**Background**

Our 3.7 litre V6 petrol engine controls its load with a throttle, which wastes fuel at part load. We need a cylinder head for one bank of three cylinders that meters air through its intake valves instead. It is for a mid-priced car: cost matters, but after lift control and life. We build 50,000 a year.

**Goals**

- Vary intake lift steplessly, with the engine running, from under 1 mm to at least 11 mm.
- Fixed exhaust lift of at least 8.5 mm.
- Valves follow their drive up to 7,500 engine rpm.
- Each cylinder's lowest lift can be trimmed from above by at least 0.3 mm either way.

**Constraints**

- Block: 95.5 mm bores at 108 mm pitch; eight M10 bolts, in two rows 106 mm apart; two 8 mm dowels. Peak cylinder pressure is 80 bar.
- Coolant enters through the deck at 1.5 bar, oil through one feed at up to 5 bar.
- The bank leans 30 degrees toward its exhaust side, and oil must drain in that position.
- Two chain sprockets, turning at half engine speed, seat on 20 mm spigots against 38 mm faces, 2 mm ahead of the chain-case face. Each has an M12 screw.
- Spark plugs are M12 x 1.25.
- The customer's electric lift actuator bolts to the rear. It turns through up to 90 degrees and is rated at 30 N m.
- At most 500 mm long, 270 mm wide and 26 kg, without actuator, sprockets, plugs and cover.
- Temperatures from -30 to 130 °C.

**Works and suppliers**

The maker is an engine-parts works with sheet-metal work, welding, machining, grinding, plating, moulding, powder metallurgy, forging, cold forming, hardening and several kinds of casting. Suppliers cover fasteners, rubber, plastics, bearings, electrical parts, heat treatment of large castings and surface treatment. The works has no gravity-die plant, line borer or cam grinder, and can't cut valve seats in an assembled head.

# The design

## What the valves ask of everything above them

**1. Four valves per cylinder.** Two valves of 50 and 40 mm would nearly fill the 95.5 mm bore. At 11 mm lift the intake's opening is π × 50 × 11 = 1,730 mm². Two 36.5 mm intake valves give 2,520 mm², and each is lighter. I pair them with two 30 mm exhaust valves. All stems lean 11.5 degrees outward, which leaves the middle to the spark plug.

**2. Springs set the loads.** 3.8 mm wire, 25.2 mm mean diameter and 4.5 working coils give 29.5 N/mm. Fitted 10.5 mm short of free length, a spring holds its valve shut with 310 N. At 12.5 mm lift it gives 29.5 × 23 = 680 N and is still 3.3 mm from solid. Softer springs would ease the drive but give up control at 7,500 rpm. The wire sees 8 × 680 × 25.2 / (π × 3.8³) = 795 MPa before curvature correction, so the springs must be shot peened and hot set.

## Changing lift without sliding a camshaft

**3. A swinging cam.** A tapered camshaft that slides endways could also vary lift. For 10 mm of change at a 20 degree taper it must slide 27 mm, and its sloping lobe meets a flat tappet at one edge. A parallel lobe 10 mm wide with a 4 mm tip already bears 790 MPa at 680 N, so edge contact loses.

Instead, a rotating drive shaft carries one eccentric per cylinder, with 8.5 mm throw. Its ring link rocks a rocker, and a second link swings a two-lobed cam that rides on the same drive shaft. That saves a third intake shaft. The links pull the cam back, so it needs no return spring.

**4. Lift is set by moving the rocker's pivot.** The rockers sit on 3.2 mm eccentrics of a control shaft, 24.5 mm outboard of the drive shaft and 35 mm above it. Turning it 70 degrees moves the pivots inward and down. Full swing comes when eccentric and ring link lie in line, 8.5 + 38 = 46.5 mm from shaft to rocker pin. There the cam gives 0.7 mm at one end of the control range and 12.5 mm at the other.

**5. Forces at full lift, running slowly.**
- Two springs press 18.2 mm from the shaft axis: 2 × 680 × 18.2 = 24.8 N m.
- The output link has a 9.9 mm lever on the cam, so it carries 2.5 kN.
- About the rocker's pivot the levers are 28.6 and 20.3 mm, so the ring link carries 3.5 kN.
- Both push the rocker against the control shaft, with 5.3 kN together.
- On a 3.2 mm eccentric that is at most 17 N m per cylinder. With friction and overlap between cylinders I design for 24 N m on the control shaft, and 35 N m on the drive shaft.

**6. Linkage pieces.**
- Control shaft: forged 42CrMo4. Its 17.4 mm neck, 25 mm from a bearing that takes 3.8 kN, sees 95 N m, or 184 MPa.
- Drive shaft: a hardened tube, 17.5 mm outside and 10 mm inside, of one diameter so that every cam and eccentric slides on. Its bore feeds oil to the eccentrics.
- Eccentrics, rockers and output cams: 42CrMo4, investment cast, hardened and ground in their bores.
- Ring links: sintered steel, because they are flat shapes with one pressing direction.
- Output links: folded 2 mm sheet of 16MnCr5. The 6 mm pin bears on the two cheeks at 2,500 / (2 × 2 × 6) = 104 MPa.

**7. Trim.** The output link's upper pin sits in a block that slides 0.7 mm either way in the rocker. An M6 screw from above moves it and a flange nut locks it. The screw's 3.4 mm neck is its weakest place: 2,500 / 9.1 = 275 MPa in compression.

## One joint face through both shafts

**8. Split bearings.** Undivided bearings need journals wider than the lobes: 2 × 26.9 = 54 mm for the exhaust camshaft. I put the joint of head and upper frame through both shaft axes, 126 mm above the deck. No journal then needs more than 26 mm. The frame, a ladder of A380, ties the bearings together and carries the control shaft under four caps.

Without a line borer, each half bearing is cut in one set-up with its dowel holes, and the split bearings get 0.06 mm of play. The rear ladder dowel lies in a slot, so it locates sideways only.

**9. The exhaust side stays plain.** A cast-iron camshaft with fixed lobes lifts the valves 26.9 - 17 - 0.3 = 9.6 mm.

**10. Clearance by graded tappets.** Seats are finished before they are pressed in, so heights scatter. Bucket crowns from 2.7 to 3.3 mm, in 0.02 mm steps, set 0.3 mm cold.

## Keeping gas, water and oil apart

**11. The head casting.** A356 aluminium with a 10 mm deck, and 6 mm between the water jacket and the oil room above. A 7 mm water way rises between each pair of exhaust ports. The coolant outlet reaches the jacket's roof and so vents it.

**12. Oil.** Channels cored into the ladder's joint face lead oil to the bearings, and liquid sealant closes the joint. Two drains lie on the low exhaust side. A 16 mm way through the bearing wall of each end cylinder lets the end bays reach them.

## Making 50,000 a year

- Head: sand cast with cores, sent out for T6, then machined.
- Ladder and caps: pressure die cast, with joint faces and bores machined. This needs draft and even walls, hence the pockets.
- Exhaust camshaft: cast, turned, journals ground, lobes milled finely and polished.
- Control shaft: forged, machined, hardened, ground. All its eccentrics lie in one plane.
- Drive nose, buckets, retainers, ring pins: cold formed 16MnCr5, case-hardened.
- Ring links, pin blocks, rear collar, seat rings: sintered and ground.
- Intake valves: hardened 42CrMo4. Exhaust valves: hard-chromed 316 stainless steel.
- Guides: turned cast iron. Keepers: metal injection moulded. Spring seats: stamped.
- Valve springs: coiled, ends ground, sent out for peening and hot setting. Adjuster screws: headed 42CrMo4, thread rolled, hardened.
- Bought: bolts, nuts, dowels, cross pins, cam pins, link pins, E-clips, plugs, sealing rings, stem seals.

## Assembly

1. Fit the screw plugs on their rings, and the ladder dowels.
2. Press in the guides; add spring seats and stem seals; press in the seat rings and insert the valves.
3. Add springs and retainers, compress, insert the keepers; drop in the graded buckets.
4. With the head bolted to the block (the shafts will cover its bolts), lay in the exhaust camshaft.
5. Build the drive shaft: nose, then for each cylinder cam with link, ring link and eccentric; collar last. Pin nose, eccentrics and collar to the shaft; cams and ring links stay free to turn.
6. Slide the rockers onto the control shaft and fit screws, blocks and nuts.
7. Put the drive shaft into the ladder from below and the control shaft from above. Bolt on the caps; pin and clip the links while the ladder is open underneath.
8. Lower the ladder onto the head, fit its nineteen bolts, and trim the low lift.

## Check against the brief

| Target | Verdict |
|---|---|
| Intake lift under 1 mm to 11 mm or more | Range met: 0.7 to 12.5 mm; shifting it at every engine speed needs the reduction described below |
| Exhaust lift 8.5 mm | Met: 9.6 mm |
| 7,500 rpm | To be tested; estimated spring margin is only 1.06 at its least, on the intake side; if valves float, buckets and retainers must be made lighter |
| Trim 0.3 mm either way | Met: from 0.7 mm down to 0.2 and up to 1.4 mm |
| Block, sprocket and plug interfaces | Met: 108 mm pitch, eight M10 bolts in rows 2 × 53 = 106 mm apart, two 8 mm dowels; 20 mm spigots, 38 mm faces 200 - 198 = 2 mm ahead of the chain-case face, M12 screws; M12 x 1.25 plugs |
| 80 bar | To be tested; the intake valve head sees about 175 MPa |
| Coolant and oil pressure | To be tested for leaks |
| Drainage at 30 degrees | To be tested |
| Actuator, 30 N m and 90 degrees | 70 degrees: met. Torque: 24 N m running, to be tested; missed with the engine standing (about 32 N m) and in short peaks (about 34 N m) |
| 500 x 270 mm | Met without the actuator's reduction: 453 x 242 mm, which leaves it 47 mm of length |
| 26 kg | Met without the reduction: 23 kg, which leaves it 3 kg |
| -30 to 130 °C | To be tested |
| 50,000 a year | To be tested on the line |
| Cost | Not costed |
| Life | Not shown: fatigue of springs, shafts and links must be worked out with the 7,500 rpm peaks, then proved by endurance running |

The actuator's torque is a miss that I don't accept:
- With the engine standing and poorly oiled, I estimate 32 N m at the control shaft. The last degrees toward full lift may need the engine turning.
- At 7,500 rpm, inertia may bring short peaks of about 34 N m there, above the actuator's rating.
- A 5:4 reduction must go between actuator and control shaft: the actuator then turns 70 × 5/4 = 87.5 degrees and sees about 34 × 4/5 = 27 N m plus the reduction's own friction, but lift changes take a quarter longer. The model below still lacks it and can't be released without it; its room at the rear and the actuator's peak torque must then be checked.

I accept that strong springs cost friction. Still open before release:
- At 7,500 rpm I estimate peaks on the drive shaft of 40 N m at the nose and 50 N m at one eccentric, above the 35 N m I design for. The shaft, its cross holes and its pins must be recalculated for these peaks, and strengthened if too weak, before a test at that speed.
- The springs' life depends on the peening. With curvature the wire sees about 1.23 × 795 = 980 MPa, for which its fatigue must be calculated.
- The exhaust valve's tip is not hardened, so its wear needs an endurance test. So do both kinds of valve head, since 42CrMo4 and 316 lose more strength when hot than valve steels do. Their stress must first be compared with their hot strength; if that is too low, valve steels must replace them, and a tip that wears must be hardened.

design.py (build123d, millimetres) builds the pieces and their assembly, and ends with product, the parts list, where each made piece names the folder of its shop programs. Its other words: bodies: what moves as one, the first standing still; joins: how the copies of a body hold; joints: a tree, each at 0 in the pose drawn; flexible: thin and springy; stops: copies that meet at the end of a range; loops: pins that close a linkage; followers: pushed along until they touch; springs: their two ends; order: each copy with the way it comes from, and how far; show: about six seconds of the product at work; stands: false if it is held, hung or bolted down; mounted: what a wall, door or bench holds; part_of: the larger machine; yearly: how many are made in a year; spec: the ratings, loads, sizes and flows of such a product; tolerances: datums, sizes and fits that matter, by piece. Part 1 of 2:

FILE: design.py
"""Right-bank head of a 3.7 litre V6, with continuously variable intake lift."""
import cmath
from collections import namedtuple
from math import acos, copysign, cos, degrees, radians, sin, tan

from build123d import *


# The deck is z = 0, the middle spark plug the origin, and the chain end lies toward +y.
PITCH = 108
CYLINDERS = (PITCH, 0, -PITCH)
PLUGS = [(0, y) for y in CYLINDERS]
SPLIT = 126  # joint face of head and ladder, through both shaft axes
FRONT, REAR = 198, -188  # the front is machined flat for the chain case
LEFT, RIGHT = -116, 86
LEFT_IN, RIGHT_IN = -107, 76
LEFT_WALL, RIGHT_WALL = LEFT_IN + 1, RIGHT_IN - 1  # the head's, under the foot of the ladder's rails

# Valve train, along the stem from the valve's face
Bank = namedtuple("Bank", "x lean offset base valve length seat throat bend flange chrome dish neck")  # offset: of the stem, toward the swinging cam's nose
INTAKE = Bank(x=-52.5, lean=-11.5, offset=5, base=14, valve=36.5, length=106, seat=38, throat=32, bend=26, flange=-119, chrome=0, dish=3, neck=5)
EXHAUST = Bank(x=42, lean=11.5, offset=0, base=17, valve=30, length=101, seat=32, throat=25, bend=22, flange=89, chrome=0.01, dish=1.5, neck=7.5)
BANKS = (INTAKE, EXHAUST)
VALVE_Y = 20.5
VALVE_YS = [y + side * VALVE_Y for y in CYLINDERS for side in (1, -1)]
PLAY, SPLIT_PLAY = 0.04, 0.06  # running clearance in a whole bore, and in a split bearing
PRESS, REAM, SLIP = 0.1, 0.03, 0.02  # a seat ring's interference; a pin hole's undersize, and its oversize
LASH, STEM = 0.3, 6
ROOF, SEAT_H, BEND_AT = 2, 6.5, 12
BUCKET_D, BUCKET_H, BUCKET_IN, CROWN, PIP_D, PIP_H = 34, 24, 32, 3, 7, 0.8
# ... and down from the valve's tip
RETAINER_AT, GROOVE_AT, SPRING_AT, SEAL_AT, GUIDE_AT = 2.4, 4, 4, 25, 29
GROOVE_D, GROOVE_W = 4.8, 2
CONE_TOP, CONE_FOOT, CONE_H = 11.2, 8.8, 7
GUIDE_D, GUIDE_OUT, GUIDE_BORE, GUIDE_L, GUIDE_LEAD = 10, 10.04, STEM + SLIP, 40, 0.5  # the bore closes as the guide is pressed in
SPRING_D, WIRE, SPRING_L, SPRING_FREE, COILS = 29, 3.8, 40.5, 51, 4.5  # 310 N shut, 680 N at full intake lift
SPRING_DRAWN = SPRING_L - 0.1
WASHER_D, WASHER_HOLE, WASHER_T = 30, 10.4, 1
POCKET_AT, POCKET_D = SPRING_AT + SPRING_L + WASHER_T, WASHER_D + 0.5  # the pocket centres the spring's foot

# Intake linkage, in the plane across the shafts: x + z * 1j from the drive shaft
SHAFT_D, SHAFT_BORE, SHAFT_ENDS, END_PLUG_D = 17.5, 10, (-208, 184), 12
CONTROL = -24.5 + 35j
CONTROL_X, CONTROL_Z = INTAKE.x + CONTROL.real, SPLIT + CONTROL.imag
THROW, CONTROL_THROW, CONTROL_RANGE = 8.5, 3.2, 70
PHASES = (80, -40, 200)
RING_L, ARM_IN, ARM_OUT, ARM_ANGLE, LINK_L, CRANK = 38, 22.5, 30.5, 130, 41.5, 17.5
CRANK_ANGLE = 82  # from the foot of the ramp
INTAKE_LOBE, TIP_R = [(35, 4), (14.5, 11), (145, 7.5), (24.5, 26)], 4  # radius and turn of each arc: two of ramp, two of flank
INTAKE_LIFT = 12.6
DISC_D, RING_D, EYE_D, PIN_D, LINK_PIN_D, CROSS_PIN_D = 39, 45, 12.4, 8, 6, 6
RING_EYE_D, RING_PIN_D, RING_PIN_L, RING_LIP, RING_LIP_D = 16, 10, 21, 1.6, 6.4  # the pin's shoulder and clip hold it by a lip of the ring link
RING_WAIST, RING_WAIST_D, RING_WAIST_AT = 14, 21, 29.5  # the control shaft's forged neck passes through this hollow in the ring link's arm
E_CLIP_D, E_CLIP_W = 5, 0.75  # groove for DIN 6799 5
HUB_D, SLEEVE_D, WAIST_D, ROCKER_D, PIVOT_D, CONTROL_D = 24, 24, 21.4, 34, 27, 18
LOBE_W, SHOULDER, FORK_W, LINK_T, LINK_R, LINK_BACK = 10, 8.8, 14, 2, 3, 18
WEB, LINK_EYES = (7, LINK_L + 1), ((0, PIN_D), (LINK_L, LINK_PIN_D))
ARM_W, ARM_UP, ARM_DOWN = FORK_W - 0.6, 16, 9.5
OIL_HOLE_D, ROCKER_OIL, ROCKER_OIL_ANGLE = 3, (18, -23, 12.5), 60
# The adjuster's foot hangs in a T-slot of the block that carries the link's upper pin; heights from that pin
SLIDER_W, SLIDER_ENDS, TRIM = 12, (-6, 9.5), 0.7
FOOT_D, FOOT_ENDS, FOOT_NECK, ADJUSTER_ENDS = 4.8, (5.6, 7.6), 3.4, (9.9, 21.5)
WINDOW_W, WINDOW_H, WINDOW_Z = SLIDER_W + 0.1, SLIDER_ENDS[1] - SLIDER_ENDS[0] + 2 * TRIM, sum(SLIDER_ENDS) / 2
# ... and along the shafts, from the cylinder's centre
CAM_ENDS, HUB_END, DISC_ENDS, RING_ENDS, LIP_W = (-32, 26), -32.5, (-60.2, -47.5), (-60, -47.6), 1.6
ROCKER_ENDS, PIVOT_ENDS, LUG_END = (-47.3, -19), (-45, -19), -33.5
DISC_Y, RING_PIN_Y = sum(DISC_ENDS) / 2, RING_ENDS[0] + RING_LIP + 0.1
RING_PIN_GRIP, RING_PIN_PLAY = RING_LIP + 0.2, 0.03
CROSS_PIN_Y, NOSE_PIN_Y, NOSE_PIN_ANGLE, COLLAR_PIN_Y, COLLAR_W = -41, 148, 60, -196, 10
CAPS = [36 + n * PITCH for n in (1, 0, -1, -2)]
CAP_L, CAP_H, CAP_WIDTHS, CAP_SPAN = 46.5, 17, (14.5, 17.5), 30.5
RING_DOWEL_D, RING_DOWEL_L, RING_DOWEL_SEAT = 8, 6, 3.5  # round each cap bolt
CONTROL_COLLAR, CONTROL_COLLAR_D, CONTROL_ENDS, NECK_R = (-200.4, -194), 36, (-238.5, 151), 8.7
BLOCK_Y, BLOCK_W, LEVER_SCREWS = -226, 18, (-13, 13)
STOP_DEPTH, STOP_R = 16.5, 15.5  # the ends of a relief in the collar meet the floor of its groove
THRUST_LAND, STOP_FLOOR = 12, 26  # lengths to which that groove's walls and floor are milled; its ends stay as cast, clear of the collar

# Exhaust camshaft and the front bearings
FRONT_D, JOURNAL_D, SPIGOT_D, BODY_D, ROOT_R = 26, 24, 20, 22.5, 4
THRUST, THRUST_D, RELIEF_D = (159.1, 165.5), 43, 35
FRONT_BEARING, CAM_COLLAR, CAM_COLLAR_D, NOSE_END, TAIL_END = 170, (194.5, 200), 38, 213, -166
NOSE_START, NOSE_FLATS, TAIL_FLANGE, TAIL_D = 140, 24, (-159.5, -154.5), 38
TAIL_NECK = [(14, -153.5), (BODY_D / 2, -150)]
EXHAUST_LOBE_Y, EXHAUST_LOBE_W, NOSE_H, HALF_OPEN = 19.5, 12, 27, 80
EXHAUST_LOBE = [(35, 4), (17.5, 13.5), (82, 11.5), (20, 12)]  # as the intake's; the nose's arc closes it
NOSES, HEEL_W = (90, -30, -150), 7
HEXAGONS, HEXAGON_FLATS, HEXAGON_W = (-30, PITCH - 30), 23, 15
SPROCKET_THREAD, TIMING_GRIP, HUMP_D = 20, 0.01, 48
Timing = namedtuple("Timing", "d radius angle")  # the pin that times a sprocket, in its shaft's collar
EXHAUST_TIMING = Timing(d=5, radius=14, angle=EXHAUST.lean)
NOSE_TIMING = Timing(d=4, radius=13, angle=-90 - NOSE_PIN_ANGLE)  # it lies underneath

# Head
FLOOR, WALL, DECK_T, ISLAND_TOP = 74, 6, 10, 109
BORE_X, BORE_D = -4, 95.5
WELL_D, PLUG_SEAT = 22, 38.5  # spark plug M12 x 1.25, 26.5 reach
HEAD_BOLTS = [(BORE_X + dx, y) for dx in (-53, 53) for y in (-1.5 * PITCH, -PITCH / 2, PITCH / 2, 1.5 * PITCH)]  # M10
HEAD_BOLT_D, SPOT_D, SPOT_Z = 11, 22, FLOOR + 3
CORE_PLUGS = [(-3, y) for y in (PITCH / 2, -PITCH / 2)]
CORE_PLUG_D, CORE_PLUG_Z, CORE_PLUG_L, GASKET_T = 18, FLOOR + 1, 12, 1.5
DRAINS = [(66, y) for y in (PITCH / 2, -PITCH / 2)]
GUTTER_D, GUTTER_L, GUTTER = 16, 26, (67, 91)  # at x and z through two bearing walls: the end bays drain along the bank's low side
WATER_HOLES = [(BORE_X + dx, y) for dx in (-63, 63) for y in CYLINDERS] + [
    (BORE_X + dx, y) for dx in (-28, 28) for y in (PITCH / 2, -PITCH / 2)]
BLOCK_DOWELS = [(-72, 186), (69, -176)]
OIL_FEED, OIL_D = (-5, 180), 8
OUTLET_Y, OUTLET_W, OUTLET_RISE = -170, 17, 20.5  # the coolant outlet reaches up to the jacket's roof, and vents it
JUNCTION, BRIDGE_WAY = 30, 7  # how far behind the flange two ports meet, and the coolant's way up between the exhaust ports
FLANGE_END, STUDS = 161, [(y, z) for y in (-152, -PITCH / 2, PITCH / 2, 152) for z in (-11, 11)]  # manifolds, M8
SENSOR_HOLE = (-19, 160.5)
FRONT_STOCK, CASE_DEPTH = 4, 10
CASE_HOLES = [(-72, 30), (66, 30), (-98, 90), (-25, 90), (18, 90), (86, 90)]  # x and z of the M6 for chain case and tensioner

# Ladder
RAIL_TOP, PAD_TOP, WALL_TOP, ARCH_TOP, DRAFT = 143, 146, 160, 180, 1.5
CASE_BOSSES = [(-105.5, RAIL_TOP - 2), (-3.5, WALL_TOP), (88, RAIL_TOP - 1)]  # x and z of the M6 for the chain case
BOLT_D, BOLT_L, BOLT_HOLE, TAP_DEPTH = 6, 30, 6.6, 16
FRONT_BOLTS = [(x, 187) for x in (-96, -35, 23, 61)]
SIDE_BOLTS = [(-96, y + 17) for y in CYLINDERS]
SPINE_BOLTS = [(-10, 135), (-4, 29), (-4, 29 - PITCH)]
INTAKE_BOLTS = [(-34, y) for y in CYLINDERS]
EXHAUST_BOLTS = [(61.5, PITCH + 3), (61.5, 0), (61.5, -PITCH)]
REAR_BOLTS = [(x, -196) for x in (-120.5, -16, 70.5)]
LADDER_BOLTS = FRONT_BOLTS + SIDE_BOLTS + SPINE_BOLTS + INTAKE_BOLTS + EXHAUST_BOLTS + REAR_BOLTS
CAP_BOLTS = [(CONTROL_X + side * CAP_SPAN / 2, y) for y in CAPS for side in (-1, 1)]
COVER_HOLES = [(-120, 146), (-118.5, 28), (-118.5, -80), (-122.5, -132), (89.5, 139.5), (92.5, -114)]  # M6
CLAMP_EARS, CLAMP_D, CLAMP_Z = COVER_HOLES[3:], 11.2, SPLIT + 7  # recessed from below for the fixture's screws
BLIND_COVER_HOLES = [(83, 44.5), (83, -63), (5.5, -28.5)]  # M6
ARCH_HOLE = (11, 166.5)
ACTUATOR_HOLES = [(-119.5, -172), (-2.5, -172), (83, -172)]  # M8
ACTUATOR_DOWELS, ACTUATOR_DOWEL_D = [(-115.5, -182), (76, -182)], 5
LADDER_DOWELS, DOWEL_D = [(-20, 190), (-4, -183)], 6
DOWEL_FIT, DOWEL_SLOT, DOWEL_DEPTH = DOWEL_D + SLIP / 2, 8, 7  # the rear dowel lies in a slot, and locates sideways only

# Corners are (x, y) or (x, y, radius).
HEAD_OUTLINE = [
    (-119, 187), (-113, 190), (-113, FRONT), (98, FRONT), (100, 185), (105, 178), (105, 160),
    (RIGHT, 150), (RIGHT, 87), (100, 87), (100, 70), (RIGHT, 70), (RIGHT, -147), (100, -147), (100, -165), (RIGHT, -165),
    (RIGHT, -176), (97, -176), (97, -192), (88, -192), (88, -209), (58, -209), (56, -195), (42, -195), (40, REAR),
    (23, REAR), (23, -209), (-10, -209, 20), (-44, -204, 20), (-129, -204), (-129, -186), (LEFT, -180), (LEFT, 160), (-119, 170)]
LOWER_OUTLINE = [(-84, FRONT), (80, FRONT), (80, REAR + 2), (-84, REAR + 2)]
VALLEY = [(LEFT_WALL, 148), (-90, 148), (-90, 164), (-80, 164), (-80, 175.5), (-42, 175.5), (-42, 155), (34, 155), (34, 175.5),
          (RIGHT_WALL, 175.5, 8), (RIGHT_WALL, -180, 10), (7, -180), (3, -175.5), (LEFT_WALL, -175.5)]
LADDER_OUTLINE = [
    (-113, FRONT), (97, FRONT), (97, 188), (94, 184), (94, 173), (104.5, 165), (104, 150, 10), (100, 135, 6), (93, 131),
    (94.5, 120), (RIGHT, 115), (RIGHT, 56, 8), (96, 44.5, 9), (RIGHT, 33, 8), (RIGHT, 19), (96, 18), (96, -44), (RIGHT, -45),
    (RIGHT, -52, 6), (96, -63, 9), (RIGHT, -74, 8), (RIGHT, -101, 8), (105, -107, 9), (96, -137, 6), (RIGHT, -143, 6),
    (RIGHT, -166), (95, -168), (95, -181), (RIGHT, -181), (RIGHT, -189), (79, -189), (79, -205, 7), (60, -205, 7), (56, REAR),
    (13, REAR, 6), (13, -210), (3, -210), (3, -190), (-8, -190), (-8, -204, 7), (-24, -204, 7), (-24, -189), (-51.5, -189),
    (-51.5, -204), (-102, -204), (-102, -211), (-121, -211), (-121, -204), (-128.5, -204), (-128.5, -197), (-137, -192),
    (-137, -177), (-128.5, -173), (-128.5, -158), (-133, -151, 6), (-130.5, -124, 7), (LEFT, -120, 7), (LEFT, -93, 10),
    (-134, -80, 8.5), (LEFT, -67, 10), (LEFT, 15, 10), (-134, 28, 8.5), (LEFT, 41, 10), (LEFT, 134, 10), (-132, 143, 8),
    (-122, 164, 20), (-111.5, 174), (-111.5, 187), (-113, 189)]
BRIDGE = 7.5  # half the width of a bearing bridge
WINDOWS = [
    [(-90, 162), (RIGHT_IN, 162), (RIGHT_IN, PITCH + BRIDGE), (69, PITCH + BRIDGE), (67, 119), (55, 119),
     (53, PITCH + BRIDGE), (16, PITCH + BRIDGE), (11, 124, 10), (2, 129), (1, 144, 8), (-14, 151.5, 20), (-90, 151.5)],
    [(-87.5, 135.5), (-17, 135.5), (-16, PITCH + BRIDGE), (-87.5, PITCH + BRIDGE)],
    [(-94, PITCH - BRIDGE), (LEFT_IN, 87), (LEFT_IN, 44.5), (-20, 44.5, 40), (5, 35, 7), (5.5, 19), (12, 15, 10), (17, BRIDGE),
     (RIGHT_IN, BRIDGE), (RIGHT_IN, 31, 8), (65, 44.5, 13), (RIGHT_IN, 58, 8), (RIGHT_IN, PITCH - BRIDGE), (16.5, PITCH - BRIDGE),
     (9, 90, 10), (6, 72, 5.5), (-5, 72, 5.5), (-9.5, 90, 10), (-17, PITCH - BRIDGE)],
    [(-87.5, 27.5), (-19, 27.5), (-9, 20), (-17, BRIDGE), (-87.5, BRIDGE)],
    [(-94, -BRIDGE), (LEFT_IN, -21), (LEFT_IN, -63.5), (-20, -63.5, 40), (5, -73, 7), (5.5, -89), (12, -93, 10),
     (17, BRIDGE - PITCH), (RIGHT_IN, BRIDGE - PITCH), (RIGHT_IN, -77, 8), (65, -63.5, 13), (RIGHT_IN, -50, 8), (RIGHT_IN, -13),
     (68, -12.5), (65, -BRIDGE), (17, -BRIDGE), (17, -41, 11.5), (-7, -41, 12), (-7, -19, 10), (-17, -BRIDGE)],
    [(-87.5, -80.5), (-19, -80.5), (-9, -88), (-17, BRIDGE - PITCH), (-87.5, BRIDGE - PITCH)],
    [(-94, -PITCH - BRIDGE), (LEFT_IN, -129), (LEFT_IN, -171.5), (-11, -171.5), (-11, -123, 8), (-17, -PITCH - BRIDGE)],
    [(17, -PITCH - BRIDGE), (RIGHT_IN, -PITCH - BRIDGE), (RIGHT_IN, -129), (73, -133), (73, -168, 10), (65, -180), (7, -180),
     (7, -126, 8)]]

# Cored from the ladder's joint face: channels as (centre line, width, roof), pins as (x, y, diameter, roof)
CORE_TOP, OIL_W, OIL_LEFT, OIL_RIGHT, OIL_FRONT = RAIL_TOP - 4.5, 3, -110.3, 80.2, OIL_FEED[1]
COMBS, COMB_TOP, CONTROL_OIL_X = CAPS[:3] + [-181.5], 147, CONTROL_X - 6  # under each cap, a drilling rises from the oil to the bearing
OIL_WAYS = [([(OIL_RIGHT + 2, 165), (OIL_RIGHT + 2, 172), (73, OIL_FRONT), (-80, OIL_FRONT)], OIL_W + 0.2, SPLIT + 4.5),
            ([(-78, OIL_FRONT), (-100, OIL_FRONT), (OIL_LEFT, 158), (OIL_LEFT, -177), (-105, COMBS[3])], OIL_W, CORE_TOP)]
OIL_WAYS += [([(OIL_RIGHT, y0), (OIL_RIGHT, y1)], OIL_W, CORE_TOP) for y0, y1 in ((-PITCH - 2, -74), (-52, 34))]
OIL_WAYS += [([(OIL_RIGHT, 55), (OIL_RIGHT, 146), (OIL_RIGHT + 2, 152), (OIL_RIGHT + 2, 170)], OIL_W, CORE_TOP)]
OIL_WAYS += [([(x0, OIL_FRONT), (x1, OIL_FRONT)], OIL_W, CORE_TOP - 1) for x0, x1 in ((-35, -30), (18, 24.5), (60, 66))]
OIL_WAYS += [([(x0, y), (x1, y)], OIL_W + 0.6, RAIL_TOP - 2.5) for y in CYLINDERS for x0, x1 in ((OIL_LEFT + 1, INTAKE.x + 9), (EXHAUST.x - 9, OIL_RIGHT - 1))]
OIL_LINKS, OIL_LINK_L, OIL_LINK_H = [(OIL_RIGHT, y) for x, y in BLIND_COVER_HOLES[:2]], 32, 4  # in the head, under two cover holes
POCKETS = [([(81, -163), (81, -116.5)], 3.6, CORE_TOP)]
POCKETS += [([(-94, y + 7.5), (-103.5, y + 7.5), (-103.5, y + 26), (-94, y + 26)], 4, CORE_TOP) for y in CYLINDERS]
POCKETS += [([(x0, y), (x1, y)], 3.6, CORE_TOP + 1) for y in CYLINDERS for x0, x1 in ((-34, -16.5), (16.5, 25))]
POCKETS += [([(-6.5, y + 16), (1, y + 17)], 5, CORE_TOP) for y in CYLINDERS]
POCKETS += [([(74, y - 2), (74, y + 2)], 3.6, CORE_TOP) for x, y in BLIND_COVER_HOLES[:2]]
POCKETS += [(line, width, CORE_TOP) for line, width in (
    ([(90, -38), (90, 12)], 4), ([(90, -131), (91, -125.5)], 7), ([(88, 123), (88, 130)], 4), ([(97.5, 148), (97, 163)], 7),
    ([(89, 149), (89, 177)], 4.5), ([(63, -185), (68, -187)], 6), ([(-2, -132.5), (-2, -161)], 9), ([(5, -181), (8, -188)], 4.5), ([(0, 79), (0, 85)], 6),
    ([(9, -21), (-1.5, -24), (-1.5, -33), (5.5, -36), (12.5, -33)], 3.4), ([(-102, 153), (-99.5, 165)], 6), ([(-87, 190.5), (-76, 189.5)], 8),
    ([(-122, -143), (-122, -160)], 8), ([(-127, -179), (-127, -187.5)], 8), ([(-109, -192.5), (-111, -204)], 7), ([(-70, -190.5), (-70, -195)], 4.5))]
POCKETS += [([(-3.5, 177), (-3.5, 190.5)], 5, 152), ([(-96, -194), (-80, -194)], 12, 140.5), ([(-97.5, -189.5), (-92.5, -189.5)], 4.4, 156)]
POCKETS += [([(x, 184), (x, 192)], 5.4, z - 5) for x, z in CASE_BOSSES[::2]]
CORE_PINS = [(x, y + dy, d, CORE_TOP + 1) for y in CYLINDERS for x, dy, d in ((-103, -7.5, 5), (-14.5, 35.5, 6.5), (0, -16.5, 4.5))]
CORE_PINS += [(x, y, d, CORE_TOP + 1) for x, y, d in (
    (72, -7, 4), (88.5, -106, 4), (-119, 155, 5), (-117.5, -124, 3.6), (62, 174.5, 3.6), (21, 173.5, 4), (-33, 173.5, 4), (67.5, 193, 4),
    (-75, 174.5, 3.6), (-96, 174.5, 3.6), (-12, 121, 4.5), (-5.5, 142.5, 4), (-3, 131.5, 3.6), (-12, 28, 4), (-12, -80, 4),
    (-14, -181, 8), (90, -177, 4), (76, -174.5, 3.6), (63.5, -195, 3.6), (-117, -188.5, 4), (*LADDER_DOWELS[1], 5))]
CORE_PINS += [(-75, 189, 7, WALL_TOP - 4), (-60, -191, 4.5, 153), (-97.5, 168, 4.5, 145), (-70, -190.5, 4, 145)]

CORE_PINS += [(x, y, 4, SPLIT + 8.5) for x, y in ((-99.5, 193.5), (-28, 192.5), (-11.5, 192.5), (17.5, 193), (-116.5, 162.5), (10.5, -13), (-7, -122.5))]
CORE_PINS += [(x, y, CLAMP_D, CLAMP_Z) for x, y in CLAMP_EARS] + [(*LADDER_DOWELS[0], 5, SPLIT + DOWEL_DEPTH)]

SUB = Mode.SUBTRACT


def polar(length, angle):
    return cmath.rect(length, radians(angle))

LUG = polar(ARM_IN, -ARM_ANGLE)


def heading(vector):
    return degrees(cmath.phase(vector))


def xy(point):
    return point.real, point.imag


def outline(corners, radius=0):
    """A face through corners, each with its own radius or the common one."""
    with BuildSketch() as sketch:
        with BuildLine():
            FilletPolyline(*[c[:2] for c in corners], radius=[c[2] if len(c) > 2 else radius for c in corners], close=True)
        make_face()
    return sketch.sketch


def drafted(face, z0, z1, angle):
    """A prism that narrows from z0 to z1, upward or downward."""
    with BuildPart() as prism:
        extrude(face.moved(Pos(Z=z0)), abs(z1 - z0), dir=(0, 0, z1 - z0))
        if angle:
            draft(prism.faces().filter_by(Plane.XY, reverse=True), Plane((0, 0, z0), z_dir=(0, 0, z1 - z0)), angle)
    return prism.part


def pad(x0, x1, y0, y1, z0, z1, radius=0, angle=DRAFT):
    return drafted(outline([(x0, y0), (x1, y0), (x1, y1), (x0, y1)], radius), z0, z1, angle)


def slab(face, y0, y1):
    """A face drawn in x and z, extruded along the shafts."""
    with BuildPart() as prism:
        with BuildSketch(Plane.XZ.offset(-y1)):
            add(face)
        extrude(amount=y1 - y0)
    return prism.part


def turned(profile, axis=Axis.Z):
    """A solid of revolution from (radius, height) or (radius, height, corner radius)."""
    with BuildPart() as body:
        with BuildSketch(Plane.XZ if axis == Axis.Z else Plane.XY):
            add(outline(profile))
        revolve(axis=axis)
    return body.part


def rod(d, y0, y1, x=0, z=0):
    """A cylinder along the shafts."""
    return Solid.make_cylinder(d / 2, y1 - y0, Plane((x, y0, z), z_dir=(0, 1, 0)))


def relief(d, y0, y1, x, z=SPLIT):
    """A cylinder along the shafts whose ends have draft."""
    lean = d / 2 * tan(radians(3))
    return turned([(0, y0), (d / 2, y0 + lean), (d / 2, y1 - lean), (0, y1)], Axis.Y).moved(Pos(x, 0, z))


def post(d, z0, z1):
    return Solid.make_cylinder(d / 2, z1 - z0, Plane.XY.offset(z0))


def boss(d, z0, z1, angle=DRAFT):
    plane = Plane((0, 0, z0), z_dir=(0, 0, z1 - z0))
    return Solid.make_cone(d / 2, d / 2 - abs(z1 - z0) * tan(radians(angle)), abs(z1 - z0), plane) if angle else post(d, z0, z1)


def tapped(d, core, depth):
    """A blind tapped hole below z = 0, drilled 3 mm past its thread."""
    return turned([(0, 1), (d / 2, 1), (d / 2, -depth), (core / 2, -depth), (core / 2, -depth - 3), (0, -depth - 3)])


def at(points, shape, z=0):
    """A copy of a shape at each point of the plan."""
    return [shape.moved(Pos(x, y, z)) for x, y in points]


def forward(corners, stock):
    """An outline with stock on its front."""
    return [(x, y + stock * (y == FRONT), *radius) for x, y, *radius in corners]


def from_front(points, depth, d=6, core=5, y=FRONT):
    """Blind tapped holes in a face at the chain end, at x and z."""
    return [Plane((x, y, z), z_dir=(0, 1, 0)) * tapped(d, core, depth) for x, z in points]


def valve_place(bank, y=0):
    """The middle of a shut valve's face, with z up its stem."""
    return Location((bank.x, y, SPLIT), (0, bank.lean, 0)) * Pos(bank.offset, 0, -(bank.base + LASH + CROWN + bank.length))


def below_tip(bank, depth):
    return [valve_place(bank, y) * Pos(Z=bank.length - depth) for y in VALVE_YS]


def port_height(bank):
    return (valve_place(bank) * Pos(Z=BEND_AT)).position.Z + bank.bend * (1 - abs(sin(radians(bank.lean))))


def flange_plane(bank):
    return Plane((bank.flange, 0, port_height(bank)), x_dir=(0, 1, 0), z_dir=(bank.flange, 0, 0))


def port_run(bank, span, d, start, beyond):
    """A round or oblong section carried up the valve's axis, round the bend and out to the flange."""
    knee, out = valve_place(bank) * Pos(Z=BEND_AT), copysign(1, bank.x)
    hinge = Axis((knee * Pos(X=out * bank.bend)).position, (0, out, 0))
    with BuildPart() as port:
        with BuildSketch(knee) as throat:
            SlotOverall(span + d, d, rotation=90 if span else 90 - 90 * out)
        extrude(amount=start - BEND_AT)
        revolve(throat.sketch, hinge, 90 - abs(bank.lean))
        extrude(throat.sketch.rotate(hinge, 90 - abs(bank.lean)), abs(bank.flange - hinge.position.X) + beyond)
    return port.part


def chamber(depth, grow=0):
    """The pent-roof combustion chamber, open downward."""
    with BuildSketch() as plan:
        Circle(BORE_D / 2 + grow + 0.5)
        Rectangle(84 + 2 * grow, 2 * BORE_D, mode=Mode.INTERSECT)
        fillet(plan.vertices(), 10)
    with BuildPart() as room:
        add(drafted(plan.sketch, -depth, 30, 3).moved(Pos(X=BORE_X)))
        for bank in BANKS:
            split(bisect_by=Plane(valve_place(bank) * Pos(Z=ROOF + grow)), keep=Keep.BOTTOM)
    return room.part


def head_outside(stock=0):
    """The head before it is hollowed, with stock on its front, and on deck, joint face and flanges."""
    under = FLOOR - WALL
    with BuildPart() as body:
        add(drafted(outline(forward(HEAD_OUTLINE, FRONT_STOCK), 2.5), SPLIT + stock, under, 1))
        add(drafted(outline(forward(LOWER_OUTLINE, FRONT_STOCK - 1.1), 12), under, -stock, 1))
        for bank in BANKS:  # port runners and manifold flanges
            out, low, half = copysign(1, bank.x), port_height(bank) - bank.throat / 2 - 5, VALVE_Y + bank.throat / 2 + 6
            runner = pad(*sorted((bank.flange - out * 5, out * 60)), -half, half, under + 1, low, 0, 1)
            runner = runner.fillet(bank.throat / 2 + 4, runner.edges().filter_by(Axis.X).group_by(Axis.Z)[0])
            add(at(PLUGS, runner))
            add([pad(*sorted((bank.flange - out * 14, bank.flange + out * rise)), -FLANGE_END, FLANGE_END, top, low - 3, 0, 0)
                 for rise, top in ((-4.5, under + 2), (stock, low + bank.throat + 13))])
        with BuildSketch(flange_plane(INTAKE).offset(stock)):  # coolant outlet
            with Locations((OUTLET_Y, -OUTLET_RISE / 2)):
                SlotCenterToCenter(OUTLET_RISE, OUTLET_W + 10, rotation=90)
        extrude(amount=-45)
        add(pad(-70, -26, -225, REAR - 1, SPLIT + stock, SPLIT - 18, 4), mode=SUB)  # room for the drive shaft's collar
        add(at(PLUGS, chamber(stock + 1)), mode=SUB)
    return body.part


def head_island(top):
    """What stands in the valley round one cylinder: bucket housing, bearing wall, plug tower and bolt bosses."""
    foot, plan = FLOOR - 1, [(-68, -42), (-30, -42), (-10, -33), (4, -33), (24, -42), (62, -42)]
    with BuildPart() as island:
        add(drafted(outline(plan + [(x, -y) for x, y in reversed(plan)], 12), foot, ISLAND_TOP, 2))
        fillet(island.edges().group_by(Axis.Z)[-1], 2.5)
        notches = [(bank.x + bank.offset, side * VALVE_Y) for bank in BANKS for side in (1, -1)]
        add(at(notches, pad(-29, 29, -10.5, 10.5, ISLAND_TOP + 1, 100, 4, 8)), mode=SUB)  # for the cams' noses
        add([pad(-112, 80, -8.6, 8.6, foot, top), pad(50, 88, -39, 39, foot, FLOOR + 11, 0, 25), boss(37, foot, top),
             pad(-15, 7, -40, 40, foot, top, 10.5), pad(-125, -87, -5, 40, foot, top, 9),
             pad(-125, -75, 26.5, 45, foot, top, 4)])  # the last shuts in the oil under a control shaft bearing
        add([rod(10, -50, 50, bank.x + bank.offset - 45 * tan(radians(bank.lean)), FLOOR + 7) for bank in BANKS], mode=SUB)  # drains and vents the spring pockets
    return island.part


def head_valley(stock=0):
    """The oil room that holds the valve gear, with its ribbed walls and its drains."""
    top = SPLIT + stock
    rib = Solid.make_cone(2.5, 1.8, top - FLOOR + 3).rotate(Axis.Y, 3.5).moved(Pos(-3, 0, FLOOR - 1))
    side = [y + 5.5 * n for y in (PITCH / 2, -PITCH / 2) for n in range(-2, 3)] + [sign * y for y in (152, 157.5, 163) for sign in (1, -1)]
    ribs = at([(RIGHT_WALL, y) for y in side], rib) + at([(13 + 5.5 * n, -180) for n in range(10)], rib.rotate(Axis.Z, -90))
    with BuildPart() as valley:
        add(drafted(outline(VALLEY, 3.5), top, FLOOR, 2))
        add(at(PLUGS, head_island(top + 1)), mode=SUB)
        add(ribs + at([SENSOR_HOLE], boss(20, FLOOR - 2, top + 2)) + at([SPINE_BOLTS[0], EXHAUST_BOLTS[0]], boss(18, FLOOR - 2, top + 2)), mode=SUB)
        add([rod(GUTTER_D, y - GUTTER_L / 2, y + GUTTER_L / 2, *GUTTER) for y in CYLINDERS[::2]])
        add(at(HEAD_BOLTS, boss(SPOT_D - 0.5, FLOOR - 1, SPOT_Z + stock, 3)) + at(CORE_PLUGS, boss(30, FLOOR - 1, CORE_PLUG_Z + stock, 30)), mode=SUB)
        add([relief(RELIEF_D, 150, FRONT_BEARING + 0.7, bank.x) & pad(-99, 99, 0, FRONT, FLOOR, top, 0, 0) for bank in BANKS])
        add(at(DRAINS, pad(-4, 4, -13, 13, -stock, FLOOR + 1, 3.8, 0)))
    return valley.part


def head_ports(bank, stock=0):
    """One cylinder's two ports, which join before the flange."""
    with BuildPart() as ports:
        add(at([(0, VALVE_Y), (0, -VALVE_Y)], port_run(bank, 0, bank.throat, -1, stock)))
        with BuildSketch(flange_plane(bank).offset(stock)):
            Rectangle(2 * VALVE_Y, bank.throat - 4)
        extrude(amount=-JUNCTION - stock)
        with Locations(*[valve_place(bank, side * VALVE_Y) for side in (1, -1)]):
            add(boss(20, bank.length - POCKET_AT, bank.length - GUIDE_AT - GUIDE_L + 1, 5), mode=SUB)
    return ports.part


def head_jacket(stock=0):
    """The water jacket, with its openings in the deck and its outlet."""
    near, far = WELL_D / 2, EXHAUST.flange - JUNCTION - 4.5
    bridge_way = outline([(near, 0), (far, 0), (far, FLOOR), (near + 5, FLOOR), (near + 5, PLUG_SEAT - 2), (near, PLUG_SEAT - 7)])
    with BuildPart() as walls:
        add([port_run(bank, 2 * VALVE_Y, bank.throat + 9, 3, 0) for bank in BANKS])
        add(post(WELL_D + 9, 0, FLOOR))
        add(slab(bridge_way, -BRIDGE_WAY / 2, BRIDGE_WAY / 2), mode=SUB)
        add(chamber(0, 8))
        for bank in BANKS:
            with BuildSketch(valve_place(bank) * Pos(Z=bank.length - POCKET_AT - WALL)):
                SlotCenterToCenter(2 * VALVE_Y, BUCKET_D + 10, rotation=90)
            extrude(amount=30)
            with BuildSketch(valve_place(bank) * Pos(Z=ROOF)):
                SlotCenterToCenter(2 * VALVE_Y, bank.seat + 2 * WALL - 1, rotation=90)
            extrude(amount=SEAT_H + WALL - 0.5)
        with BuildSketch(valve_place(INTAKE) * Pos(Z=30)):
            SlotCenterToCenter(2 * VALVE_Y, 22, rotation=90)
        extrude(amount=30)
        add([valve_place(EXHAUST, side * VALVE_Y) * post(22, 30, 60) for side in (1, -1)])
    with BuildPart() as jacket:
        add(drafted(outline([(x - WALL * x / abs(x), y - WALL * y / abs(y)) for x, y in LOWER_OUTLINE], 8), FLOOR - WALL, DECK_T, 1))
        add(at(PLUGS, walls.part) + at(HEAD_BOLTS, post(26, 0, FLOOR)) + at(BLOCK_DOWELS, post(20, 0, FLOOR)) + at([OIL_FEED], pad(-9, 9, -9, 25, 0, FLOOR, 8.5))
            + at(DRAINS, pad(-11, 20, -21, 21, 0, FLOOR, 8)), mode=SUB)
        add(at([(EXHAUST.flange, y) for y in (STUDS[0][0], STUDS[-1][0])], pad(-22, 0, -10, 10, 0, FLOOR, 5, 0))  # behind the end studs
            + at([(CASE_HOLES[1][0], BLOCK_DOWELS[0][1])], post(20, 0, FLOOR)) + at(CORE_PLUGS, boss(29, FLOOR, CORE_PLUG_Z - CORE_PLUG_L, 5)), mode=SUB)
        add(at(WATER_HOLES, post(12, -stock, DECK_T + 3)) + at(CORE_PLUGS, post(14, CORE_PLUG_Z - CORE_PLUG_L - 1, CORE_PLUG_Z + stock)))
        with BuildSketch(flange_plane(INTAKE).offset(stock)):
            with Locations((OUTLET_Y, -OUTLET_RISE / 2)):
                SlotCenterToCenter(OUTLET_RISE, OUTLET_W, rotation=90)
        extrude(amount=-48 - stock)
    return jacket.part


def bearings():
    """Diameter, ends and x of each plain bearing between head and ladder."""
    # Each half is cut in one set-up with its dowel holes, for want of a line borer
    seats = [(FRONT_D, THRUST[1], CAM_COLLAR[0] + 1, bank.x) for bank in BANKS] + [(SHAFT_D + SPLIT_PLAY - PLAY, REAR - 3, -170, INTAKE.x)]
    return seats + [(d, y - 12, y + 12, bank.x) for bank, d in ((INTAKE, SLEEVE_D), (EXHAUST, JOURNAL_D)) for y in CYLINDERS]


def saddles(stock):
    """The bearings, and the reliefs for the sprocket collars."""
    face, rim = CAM_COLLAR[0] - 1, CAM_COLLAR_D / 2 + 1.5
    collar = turned([(0, face - 4), (14, face - 3), (15, face - 0.9), (rim, face), (rim, FRONT + 8), (0, FRONT + 8)], Axis.Y)
    with BuildPart() as bores:
        add([rod(d - 2 * stock, y0, y1, x, SPLIT) for d, y0, y1, x in bearings()])
        add(at([(bank.x, 0) for bank in BANKS], collar, SPLIT))
    return list(bores.solids())


def valve_bores(bank):
    """Seat pocket, guide bore, spring pocket and bucket bore of each valve in a bank."""
    floor, pocket = bank.length - POCKET_AT, ROOF + SEAT_H
    bore = turned([(0, -12), (bank.seat / 2, -12), (bank.seat / 2, pocket), (GUIDE_D / 2, pocket), (GUIDE_D / 2, floor), (POCKET_D / 2, floor),
                   (POCKET_D / 2, floor + 4), (BUCKET_D / 2, floor + 4), (BUCKET_D / 2, 130), (0, 130)])
    return [valve_place(bank, y) * bore for y in VALVE_YS]


def thrust_groove(x, ends, length, z, depth):
    """A milled slot that locates a shaft by its flange."""
    with BuildPart() as groove:
        with BuildSketch(Plane.XY.offset(z)):
            with Locations((x, sum(ends) / 2)):
                RectangleRounded(length, ends[1] - ends[0] + 0.1, 3)
        extrude(amount=-depth)
    return groove.part


def make_head():
    # Cast in sand, for want of a gravity die
    # The casting goes out for solution treatment and ageing (T6) before it is cut, for want of a furnace
    with BuildSketch() as link:
        SlotOverall(OIL_LINK_L, OIL_W, rotation=90)
    plug_well = turned([(0, 5), (6, 5), (6, PLUG_SEAT), (WELL_D / 2, PLUG_SEAT), (WELL_D / 2, SPLIT), (0, SPLIT)])
    with BuildPart() as head:
        add(head_outside())
        add(head_valley(), mode=SUB)
        add([head_jacket()] + at(PLUGS, head_ports(INTAKE)) + at(PLUGS, head_ports(EXHAUST)), mode=SUB)
        add(valve_bores(INTAKE) + valve_bores(EXHAUST) + [thrust_groove(bank.x, THRUST, THRUST_D + 7, SPLIT, THRUST_D / 2 + 1) for bank in BANKS], mode=SUB)
        add(saddles(0), mode=SUB)
        add([pad(-150, 150, FRONT, FRONT + 9, -1, SPLIT + 1, 0, 0)] + from_front(CASE_HOLES, CASE_DEPTH) + at(OIL_LINKS, drafted(link.sketch, 0, -OIL_LINK_H, 0), SPLIT), mode=SUB)
        add(at(PLUGS, plug_well) + at(HEAD_BOLTS, post(HEAD_BOLT_D, 0, SPLIT)) + at(BLOCK_DOWELS, post(8, 0, 10))
            + at(CORE_PLUGS, post(CORE_PLUG_D, CORE_PLUG_Z - CORE_PLUG_L - 1, CORE_PLUG_Z)) + at([OIL_FEED], post(OIL_D, 0, SPLIT))
            + at(LADDER_BOLTS + [SENSOR_HOLE], tapped(BOLT_D, 5, TAP_DEPTH), SPLIT) + at(LADDER_DOWELS, post(DOWEL_D - REAM, -8, 0), SPLIT)
            + [flange_plane(bank) * Pos(*stud) * hole for bank, hole in zip(BANKS, (post(8, -18, 1), tapped(8, 6.8, 11))) for stud in STUDS], mode=SUB)
    return head.part


def arch(drop, y0, y1):
    """The cover's seat over the front bearings, or the hollow under it."""
    top, left, right = ARCH_TOP - drop, -103 + 2 * drop, 85 - 1.6 * drop
    return slab(outline([(left - 1, SPLIT - 5), (left, RAIL_TOP + 3), (left + 19, top, 30), (right - 19, top, 30),
                         (right, RAIL_TOP + 3), (right + 1, SPLIT - 5)]), y0, y1)


def wedge(y0, y1, z0, z1):
    """A wall across the ladder that narrows upward."""
    return pad(-150, 150, y0, y1, z0, z1)


def front_bridge(foot):
    """Bearing humps, front wall, ribs, bosses, and the arch that the cover seals on."""
    low, floor, face = RAIL_TOP - 1, SPLIT + 6, FRONT + 2.2
    wall = outline([(-103, floor), (-102, low), (-86, WALL_TOP, 25), (60, WALL_TOP, 40), (84, low), (85, floor)])
    ribs = ((-56.5, 4, 152), (-75, 3.5, 152), (CASE_BOSSES[1][0], 11.6, WALL_TOP), (49, 4, 152))
    case_boss = turned([(0, 178), (5, 178, 3), (5, 192.8), (6.5, 193.6), (6.5, face), (0, face)], Axis.Y)
    with BuildPart() as bridge:
        add(slab(wall, 185, face) & wedge(FRONT - 5.5, FRONT + 9, floor, ARCH_TOP))
        add([rod(FRONT_D + 9, 172, 196, bank.x, SPLIT) & wedge(170, 200, foot, ARCH_TOP) for bank in BANKS]
            + [rod(HUMP_D, 184, 196, bank.x, SPLIT) & wedge(y, 200, foot, ARCH_TOP) for bank, y in zip(BANKS, (189.5, 185))])
        add([pad(x - width / 2, x + width / 2, 172, 197, floor, top) for x, width, top in ribs] + at([(-75, 189)], boss(16, floor, WALL_TOP + 1, 3)))
        add([case_boss.moved(Pos(x, 0, z)) for x, z in CASE_BOSSES])
        add(at(FRONT_BOLTS, boss(16, WALL_TOP + 1, PAD_TOP)), mode=SUB)  # room for the socket
        add(arch(0, 160, 176) & wedge(160.6, 175.4, foot, ARCH_TOP + 1))
        add(arch_lip(ARCH_TOP - 5, ARCH_TOP, 3))
    return bridge.part


def tunnels():
    """Room under the ladder for the drive shaft and for one exhaust lobe."""
    over_shaft = ((31, 130, 156), (22, 24, 48), (22, -84, -60), (27, -207, REAR - 1.2))
    return [relief(d, y0, y1, INTAKE.x) for d, y0, y1 in over_shaft] + [relief(2 * NOSE_H + 2, -28, -11, EXHAUST.x)]


def arch_lip(z0, z1, angle):
    return drafted(outline([(-7, 167), (5, 151.5, 11), (19, 151.5, 11), (31, 167)]), z0, z1, angle)


def arch_hollow():
    return arch(5, 140, 172) & wedge(154, 170, SPLIT - 2, ARCH_TOP)


def channel(line, width, top):
    with BuildSketch() as plan:
        with BuildLine():
            Polyline(line)
            offset(amount=width / 2)
        make_face()
    return drafted(plan.sketch, SPLIT - 1, top, 2)

def ladder_hollows():
    """Oil ways, and the pockets that keep the die casting's walls even."""
    foot, step = SPLIT - 1, CORE_TOP + 1.2
    comb = outline([(OIL_LEFT + 0.5, foot), (OIL_LEFT + 1, step), (-100.2, step), (-99.7, 144), (-97, 144), (-96.5, step), (-87, step), (-86.5, COMB_TOP),
                    (-67.5, COMB_TOP), (-67, step), (-56.5, step), (-55.5, 156.5), (-48, 156.5), (-22, 141), (-21.3, foot)])
    spans = [(y, *span) for y in COMBS[:3] for span in ((-120, -80.5, 3.2), (-76.5, 0, 4.2))] + [(COMBS[3], -107.5, 0, 3)]
    under_caps = [slab(comb, y - 5, y + 5) & pad(x0, x1, y - half, y + half, foot, CONTROL_Z) for y, x0, x1, half in spans]
    rings = [rod(FRONT_D + 4.5, 170, 190, bank.x, SPLIT) & wedge(OIL_FRONT - 2.2, OIL_FRONT + 2.2, foot, RAIL_TOP) for bank in BANKS]
    pins = [boss(d, foot, top, 2).moved(Pos(x, y)) for x, y, d, top in CORE_PINS]
    return [channel(*way) for way in OIL_WAYS + POCKETS] + under_caps + pins + rings


def ladder_pins(foot):
    """What the die starts and the mill finishes: through holes from below; blind ones and the thrust groove from above."""
    through = [(LADDER_BOLTS, 6.2, PAD_TOP), (COVER_HOLES + ACTUATOR_DOWELS, 4.7, RAIL_TOP), (ACTUATOR_HOLES, 6.4, RAIL_TOP)]
    blind = [(BLIND_COVER_HOLES, RAIL_TOP, 12), ([ARCH_HOLE], ARCH_TOP, 12), (CAP_BOLTS, CONTROL_Z, 17)]
    return ([pin for places, d, top in through for pin in at(places, boss(d, foot - 1, top + 0.5, 2))],
            [pin for places, top, depth in blind for pin in at(places, boss(4.7, top + 1, top - depth, 2))]
            + [pad(CONTROL_X - THRUST_LAND, CONTROL_X + THRUST_LAND, CONTROL_COLLAR[0] + 0.6, CONTROL_COLLAR[1] - 0.6, CONTROL_Z + 1, CONTROL_Z - STOP_DEPTH + 0.6, 2.4, 2)])


def ladder_casting(stock=0):
    """The ladder as die cast, with stock on its front, and on the joint face, the cap seats and the bores."""
    foot, low, seat = SPLIT - stock, RAIL_TOP - 1, CONTROL_Z + stock
    ramp = outline([(-103, low), (-102.4, seat), (-47 - stock / 0.6, seat), (-22, PAD_TOP, 15), (-12, PAD_TOP), (-11.8, low)])
    pedestals = [slab(ramp, y - 10, y + 10) & wedge(y - 9.6, y + 9.6, low, seat + 1) for y in CAPS[:3]]
    pedestals += [slab(ramp, -190, -170) & wedge(-188.4, -170, low, seat + 1), pad(-102.3, -52, -203.4, -180, low, seat, 1.5)]
    pedestals += at([(-48, y) for y in CAPS[1:]], boss(12.5, low, seat))
    bridges = [pad(x0, x1, y - 7.6, y + 7.6, low, PAD_TOP, 2, 5) for y in CYLINDERS for x0, x1 in ((-66, -25), (24, 70))]
    labels = [pad(x0, x1, y - 4.5, y + 4.5, low, PAD_TOP + 1.2, 4.3, 5) for x0, x1, y in ((26, 51, PITCH), (32, 50, 0))]
    pockets = [pad(x0, x1, 176, 192.5, RAIL_TOP + 1, SPLIT + floor, 2, 4)
               for x0, x1, floor in ((-70, -44, 7), (-26, -10, 10.5), (3, 14, 7), (32, 52, 7), (70, 79, 7))]
    pockets += [pad(*sorted((CONTROL_X + side * THRUST_LAND / 2, CONTROL_X + side * 21.5)), CONTROL_COLLAR[0] - 0.9, CONTROL_COLLAR[1] + 0.9,
                    CONTROL_Z + 1, CONTROL_Z - STOP_DEPTH + 0.6, 1) for side in (1, -1)]
    with BuildPart() as ladder:
        add(drafted(outline(forward(LADDER_OUTLINE, 3), 1.5), foot, RAIL_TOP, DRAFT))
        add(pedestals + bridges + labels + at(SIDE_BOLTS + SPINE_BOLTS + EXHAUST_BOLTS[:1] + REAR_BOLTS, boss(14.4, low, PAD_TOP, 3)))
        add([drafted(outline(window, 3), CONTROL_Z + 1, foot - 1, DRAFT) for window in WINDOWS] + pockets, mode=SUB)
        add([front_bridge(foot)] + at(FRONT_BOLTS, boss(16.5, low, PAD_TOP, 3)))
        add([arch_hollow(), wedge(FRONT + 0.3, FRONT + 12, ARCH_TOP, foot - 1)], mode=SUB)
        add(at([ARCH_HOLE], boss(12, ARCH_TOP - 1, ARCH_TOP - 17, 3)))
        add(saddles(stock) + tunnels() + at(PLUGS, boss(WELL_D - 0.6, RAIL_TOP + 1, foot - 1))
            + [rod(CONTROL_D - 2 * stock, y - 11, y + 11, CONTROL_X, CONTROL_Z) for y in CAPS]
            + [relief(CONTROL_D + 2 * ROOT_R + 1, -207, -188.2, CONTROL_X, CONTROL_Z)], mode=SUB)
        add(Part() + ladder_hollows(), mode=SUB)
        if stock:
            add(sum(ladder_pins(foot), []), mode=SUB)
    return ladder.part


def make_ladder():
    # Oil ways and lightening pockets open into the joint face, whose outer land is closed with liquid sealant
    with BuildPart() as ladder:
        add(ladder_casting())
        add(at(PLUGS, post(WELL_D, SPLIT, RAIL_TOP)) + at(LADDER_BOLTS, post(BOLT_HOLE, SPLIT, PAD_TOP))
            + at(COVER_HOLES, post(6, SPLIT, RAIL_TOP)) + at(ACTUATOR_HOLES, post(8, SPLIT, RAIL_TOP))
            + at(BLIND_COVER_HOLES, tapped(6, 5, 10), RAIL_TOP) + at([ARCH_HOLE], tapped(6, 5, 10), ARCH_TOP)
            + at(CAP_BOLTS, tapped(BOLT_D, 5, TAP_DEPTH - 1), CONTROL_Z)
            + at(LADDER_DOWELS[:1], post(DOWEL_FIT, 0, DOWEL_DEPTH), SPLIT)
            + at(LADDER_DOWELS[1:], pad(-DOWEL_FIT / 2, DOWEL_FIT / 2, -DOWEL_SLOT / 2, DOWEL_SLOT / 2, 0, DOWEL_DEPTH, DOWEL_D / 2, 0), SPLIT)
            + at(ACTUATOR_DOWELS, post(ACTUATOR_DOWEL_D - REAM, SPLIT, RAIL_TOP))
            + [thrust_groove(CONTROL_X, CONTROL_COLLAR, STOP_FLOOR, CONTROL_Z, STOP_DEPTH)], mode=SUB)
        add([pad(-150, 150, FRONT, FRONT + 9, SPLIT - 1, ARCH_TOP, 0, 0)] + from_front(CASE_BOSSES, CASE_DEPTH)
            + at([(CONTROL_OIL_X, y) for y in COMBS], post(OIL_HOLE_D, COMB_TOP - 1, CONTROL_Z))
            + at(CAP_BOLTS, post(RING_DOWEL_D - REAM, -RING_DOWEL_SEAT, 0), CONTROL_Z), mode=SUB)
    return ladder.part


def make_cap(width, stock=0):
    """With stock, the casting: its bolt holes are cored."""
    with BuildSketch() as plan:
        SlotOverall(CAP_L + 0.6, width + 0.6)
    with BuildPart() as cap:
        add(drafted(plan.sketch, -stock, CAP_H, DRAFT))
        fillet(cap.edges().group_by(Axis.Z)[-1], 0.6)
        add(rod(CONTROL_D - 2 * stock, -width, width), mode=SUB)
        add(pad(-8, 8, -2, 2, -1, 12, 1.2, 3), mode=SUB)  # oil pocket
        with GridLocations(CAP_SPAN, 0, 2, 1):
            add(boss(BOLT_HOLE - stock, -stock, CAP_H, 2 if stock else 0), mode=SUB)
            if not stock:
                add(post(RING_DOWEL_D + SLIP, 0, RING_DOWEL_SEAT), mode=SUB)
    return cap.part


def lobe_arcs(base, rows, start):
    """Arcs that run on from a base circle, each tangent to the last, as (centre, radius, first and last normal)."""
    arcs = [(0j, base, start, start)]
    for radius, turn in rows:
        centre, last_radius, _, normal = arcs[-1]
        arcs.append((centre + polar(last_radius - radius, normal), radius, normal, normal + turn))
    return arcs[1:]


def lobe(arcs, grow, angle=0):
    """The face inside a run of arcs; a straight closes it where they don't."""
    with BuildSketch() as face:
        with BuildLine():
            rim = [CenterArc(xy(centre * polar(1, angle)), radius + grow, first + angle, last - first) for centre, radius, first, last in arcs]
            if (rim[-1] @ 1 - rim[0] @ 0).length > 1:
                Line(rim[-1] @ 1, rim[0] @ 0)
        make_face()
    return face.sketch


def exhaust_arcs():
    """Ramp and flank, nose, the same going down, and base circle; the nose points along x."""
    rise = lobe_arcs(EXHAUST.base, EXHAUST_LOBE, -HALF_OPEN)
    centre, radius, _, normal = rise[-1]
    nose = radius + centre.imag / sin(radians(normal))
    return lobe_arcs(EXHAUST.base, EXHAUST_LOBE + [(nose, -2 * normal)] + EXHAUST_LOBE[::-1] + [(EXHAUST.base, 360 - 2 * HALF_OPEN)], -HALF_OPEN)


def exhaust_lift(angle):
    """How far a valve is open with its cam's nose at this angle from the bucket."""
    normal = (angle + HALF_OPEN) % 360 - HALF_OPEN
    centre, radius, *_ = next(arc for arc in exhaust_arcs() if normal <= arc[3])
    return max((centre * polar(1, -normal)).real + radius - EXHAUST.base - LASH, 0)


def lobe_plan(angle):
    """A lobe seen from above: one whose nose points sideways is narrower at the heel."""
    side, nose = copysign(1, cos(radians(angle))), EXHAUST_LOBE_W / 2
    heel = nose if angle == NOSES[0] else HEEL_W / 2
    edge = [(34, nose), (-1, nose), (-11, heel), (-34, heel)] if heel < nose else [(34, nose), (-34, nose)]
    return outline([(side * x, y) for x, y in edge] + [(side * x, -y) for x, y in reversed(edge)])


def camshaft_lands():
    """The ground stretches of the exhaust camshaft, rear to front, as (radius, y, corner radius)."""
    front, journal, spigot = (FRONT_D - SPLIT_PLAY) / 2, (JOURNAL_D - SPLIT_PLAY) / 2, SPIGOT_D / 2
    return [[(spigot, TAIL_END), (spigot, TAIL_FLANGE[0], ROOT_R), (TAIL_D / 2, TAIL_FLANGE[0]), (TAIL_D / 2, TAIL_FLANGE[1])],
            *[[(journal, y - 8.5), (journal, y + 8.5)] for y in reversed(CYLINDERS)],
            [(12, THRUST[0] - 8), (12, THRUST[0], ROOT_R), (THRUST_D / 2, THRUST[0]), (THRUST_D / 2, THRUST[1]),
             (front, THRUST[1], ROOT_R), (front, CAM_COLLAR[0], ROOT_R), (CAM_COLLAR_D / 2, CAM_COLLAR[0]),
             (CAM_COLLAR_D / 2, CAM_COLLAR[1]), (spigot, CAM_COLLAR[1], ROOT_R), (spigot, NOSE_END)]]


def camshaft_marks():
    """Two spanner hexagons and the lug that tells the shaft from its fellow in the other bank."""
    with BuildPart() as marks:
        with BuildSketch(*[Plane.XZ.offset(-y) for y in HEXAGONS]):
            RegularPolygon(HEXAGON_FLATS / 2, 6, major_radius=False)
        extrude(amount=HEXAGON_W)
        add(pad(-9, 5, -57, -50.5, 0, 14, 1, 3))
    return marks.solids()


def sprocket_holes(timing):
    """M12 for the sprocket's bolt, and the seat of its timing pin in the collar"""
    pin, r = polar(timing.radius, timing.angle), (timing.d - TIMING_GRIP) / 2
    point = 0.2 - 0.3 * timing.d
    seat = turned([(0, point), (0.3, point), (r, 0), (r, 8), (0, 8)], Axis.Y)
    return from_front([(0, 0)], SPROCKET_THREAD, 12, 10.2, NOSE_END) + [seat.moved(Pos(pin.real, CAM_COLLAR[0], pin.imag))]


def make_camshaft():
    """Drawn with the first cylinder's noses upward."""
    # The lobes are finely milled and then polished, for want of a cam grinder
    tail, *journals, nose = camshaft_lands()
    body = BODY_D / 2
    profile = [(0, TAIL_END)] + tail + TAIL_NECK
    for (r, y0), (_, y1) in journals:
        profile += [(body, y0 - 0.5), (r, y0), (r, y1), (body, y1 + 0.5)]
    profile += [(body, 130), (12, 131)] + nose[1:] + [(0, NOSE_END)]
    with BuildPart() as shaft:
        add(turned(profile, Axis.Y))
        for y, angle in zip(CYLINDERS, NOSES):
            cam = slab(lobe(exhaust_arcs(), 0, angle), -10, 10) & drafted(lobe_plan(angle), -30, 30, 0)
            add(at([(0, y + EXHAUST_LOBE_Y), (0, y - EXHAUST_LOBE_Y)], cam))
        add(camshaft_marks())
        add(sprocket_holes(EXHAUST_TIMING), mode=SUB)
    return shaft.part
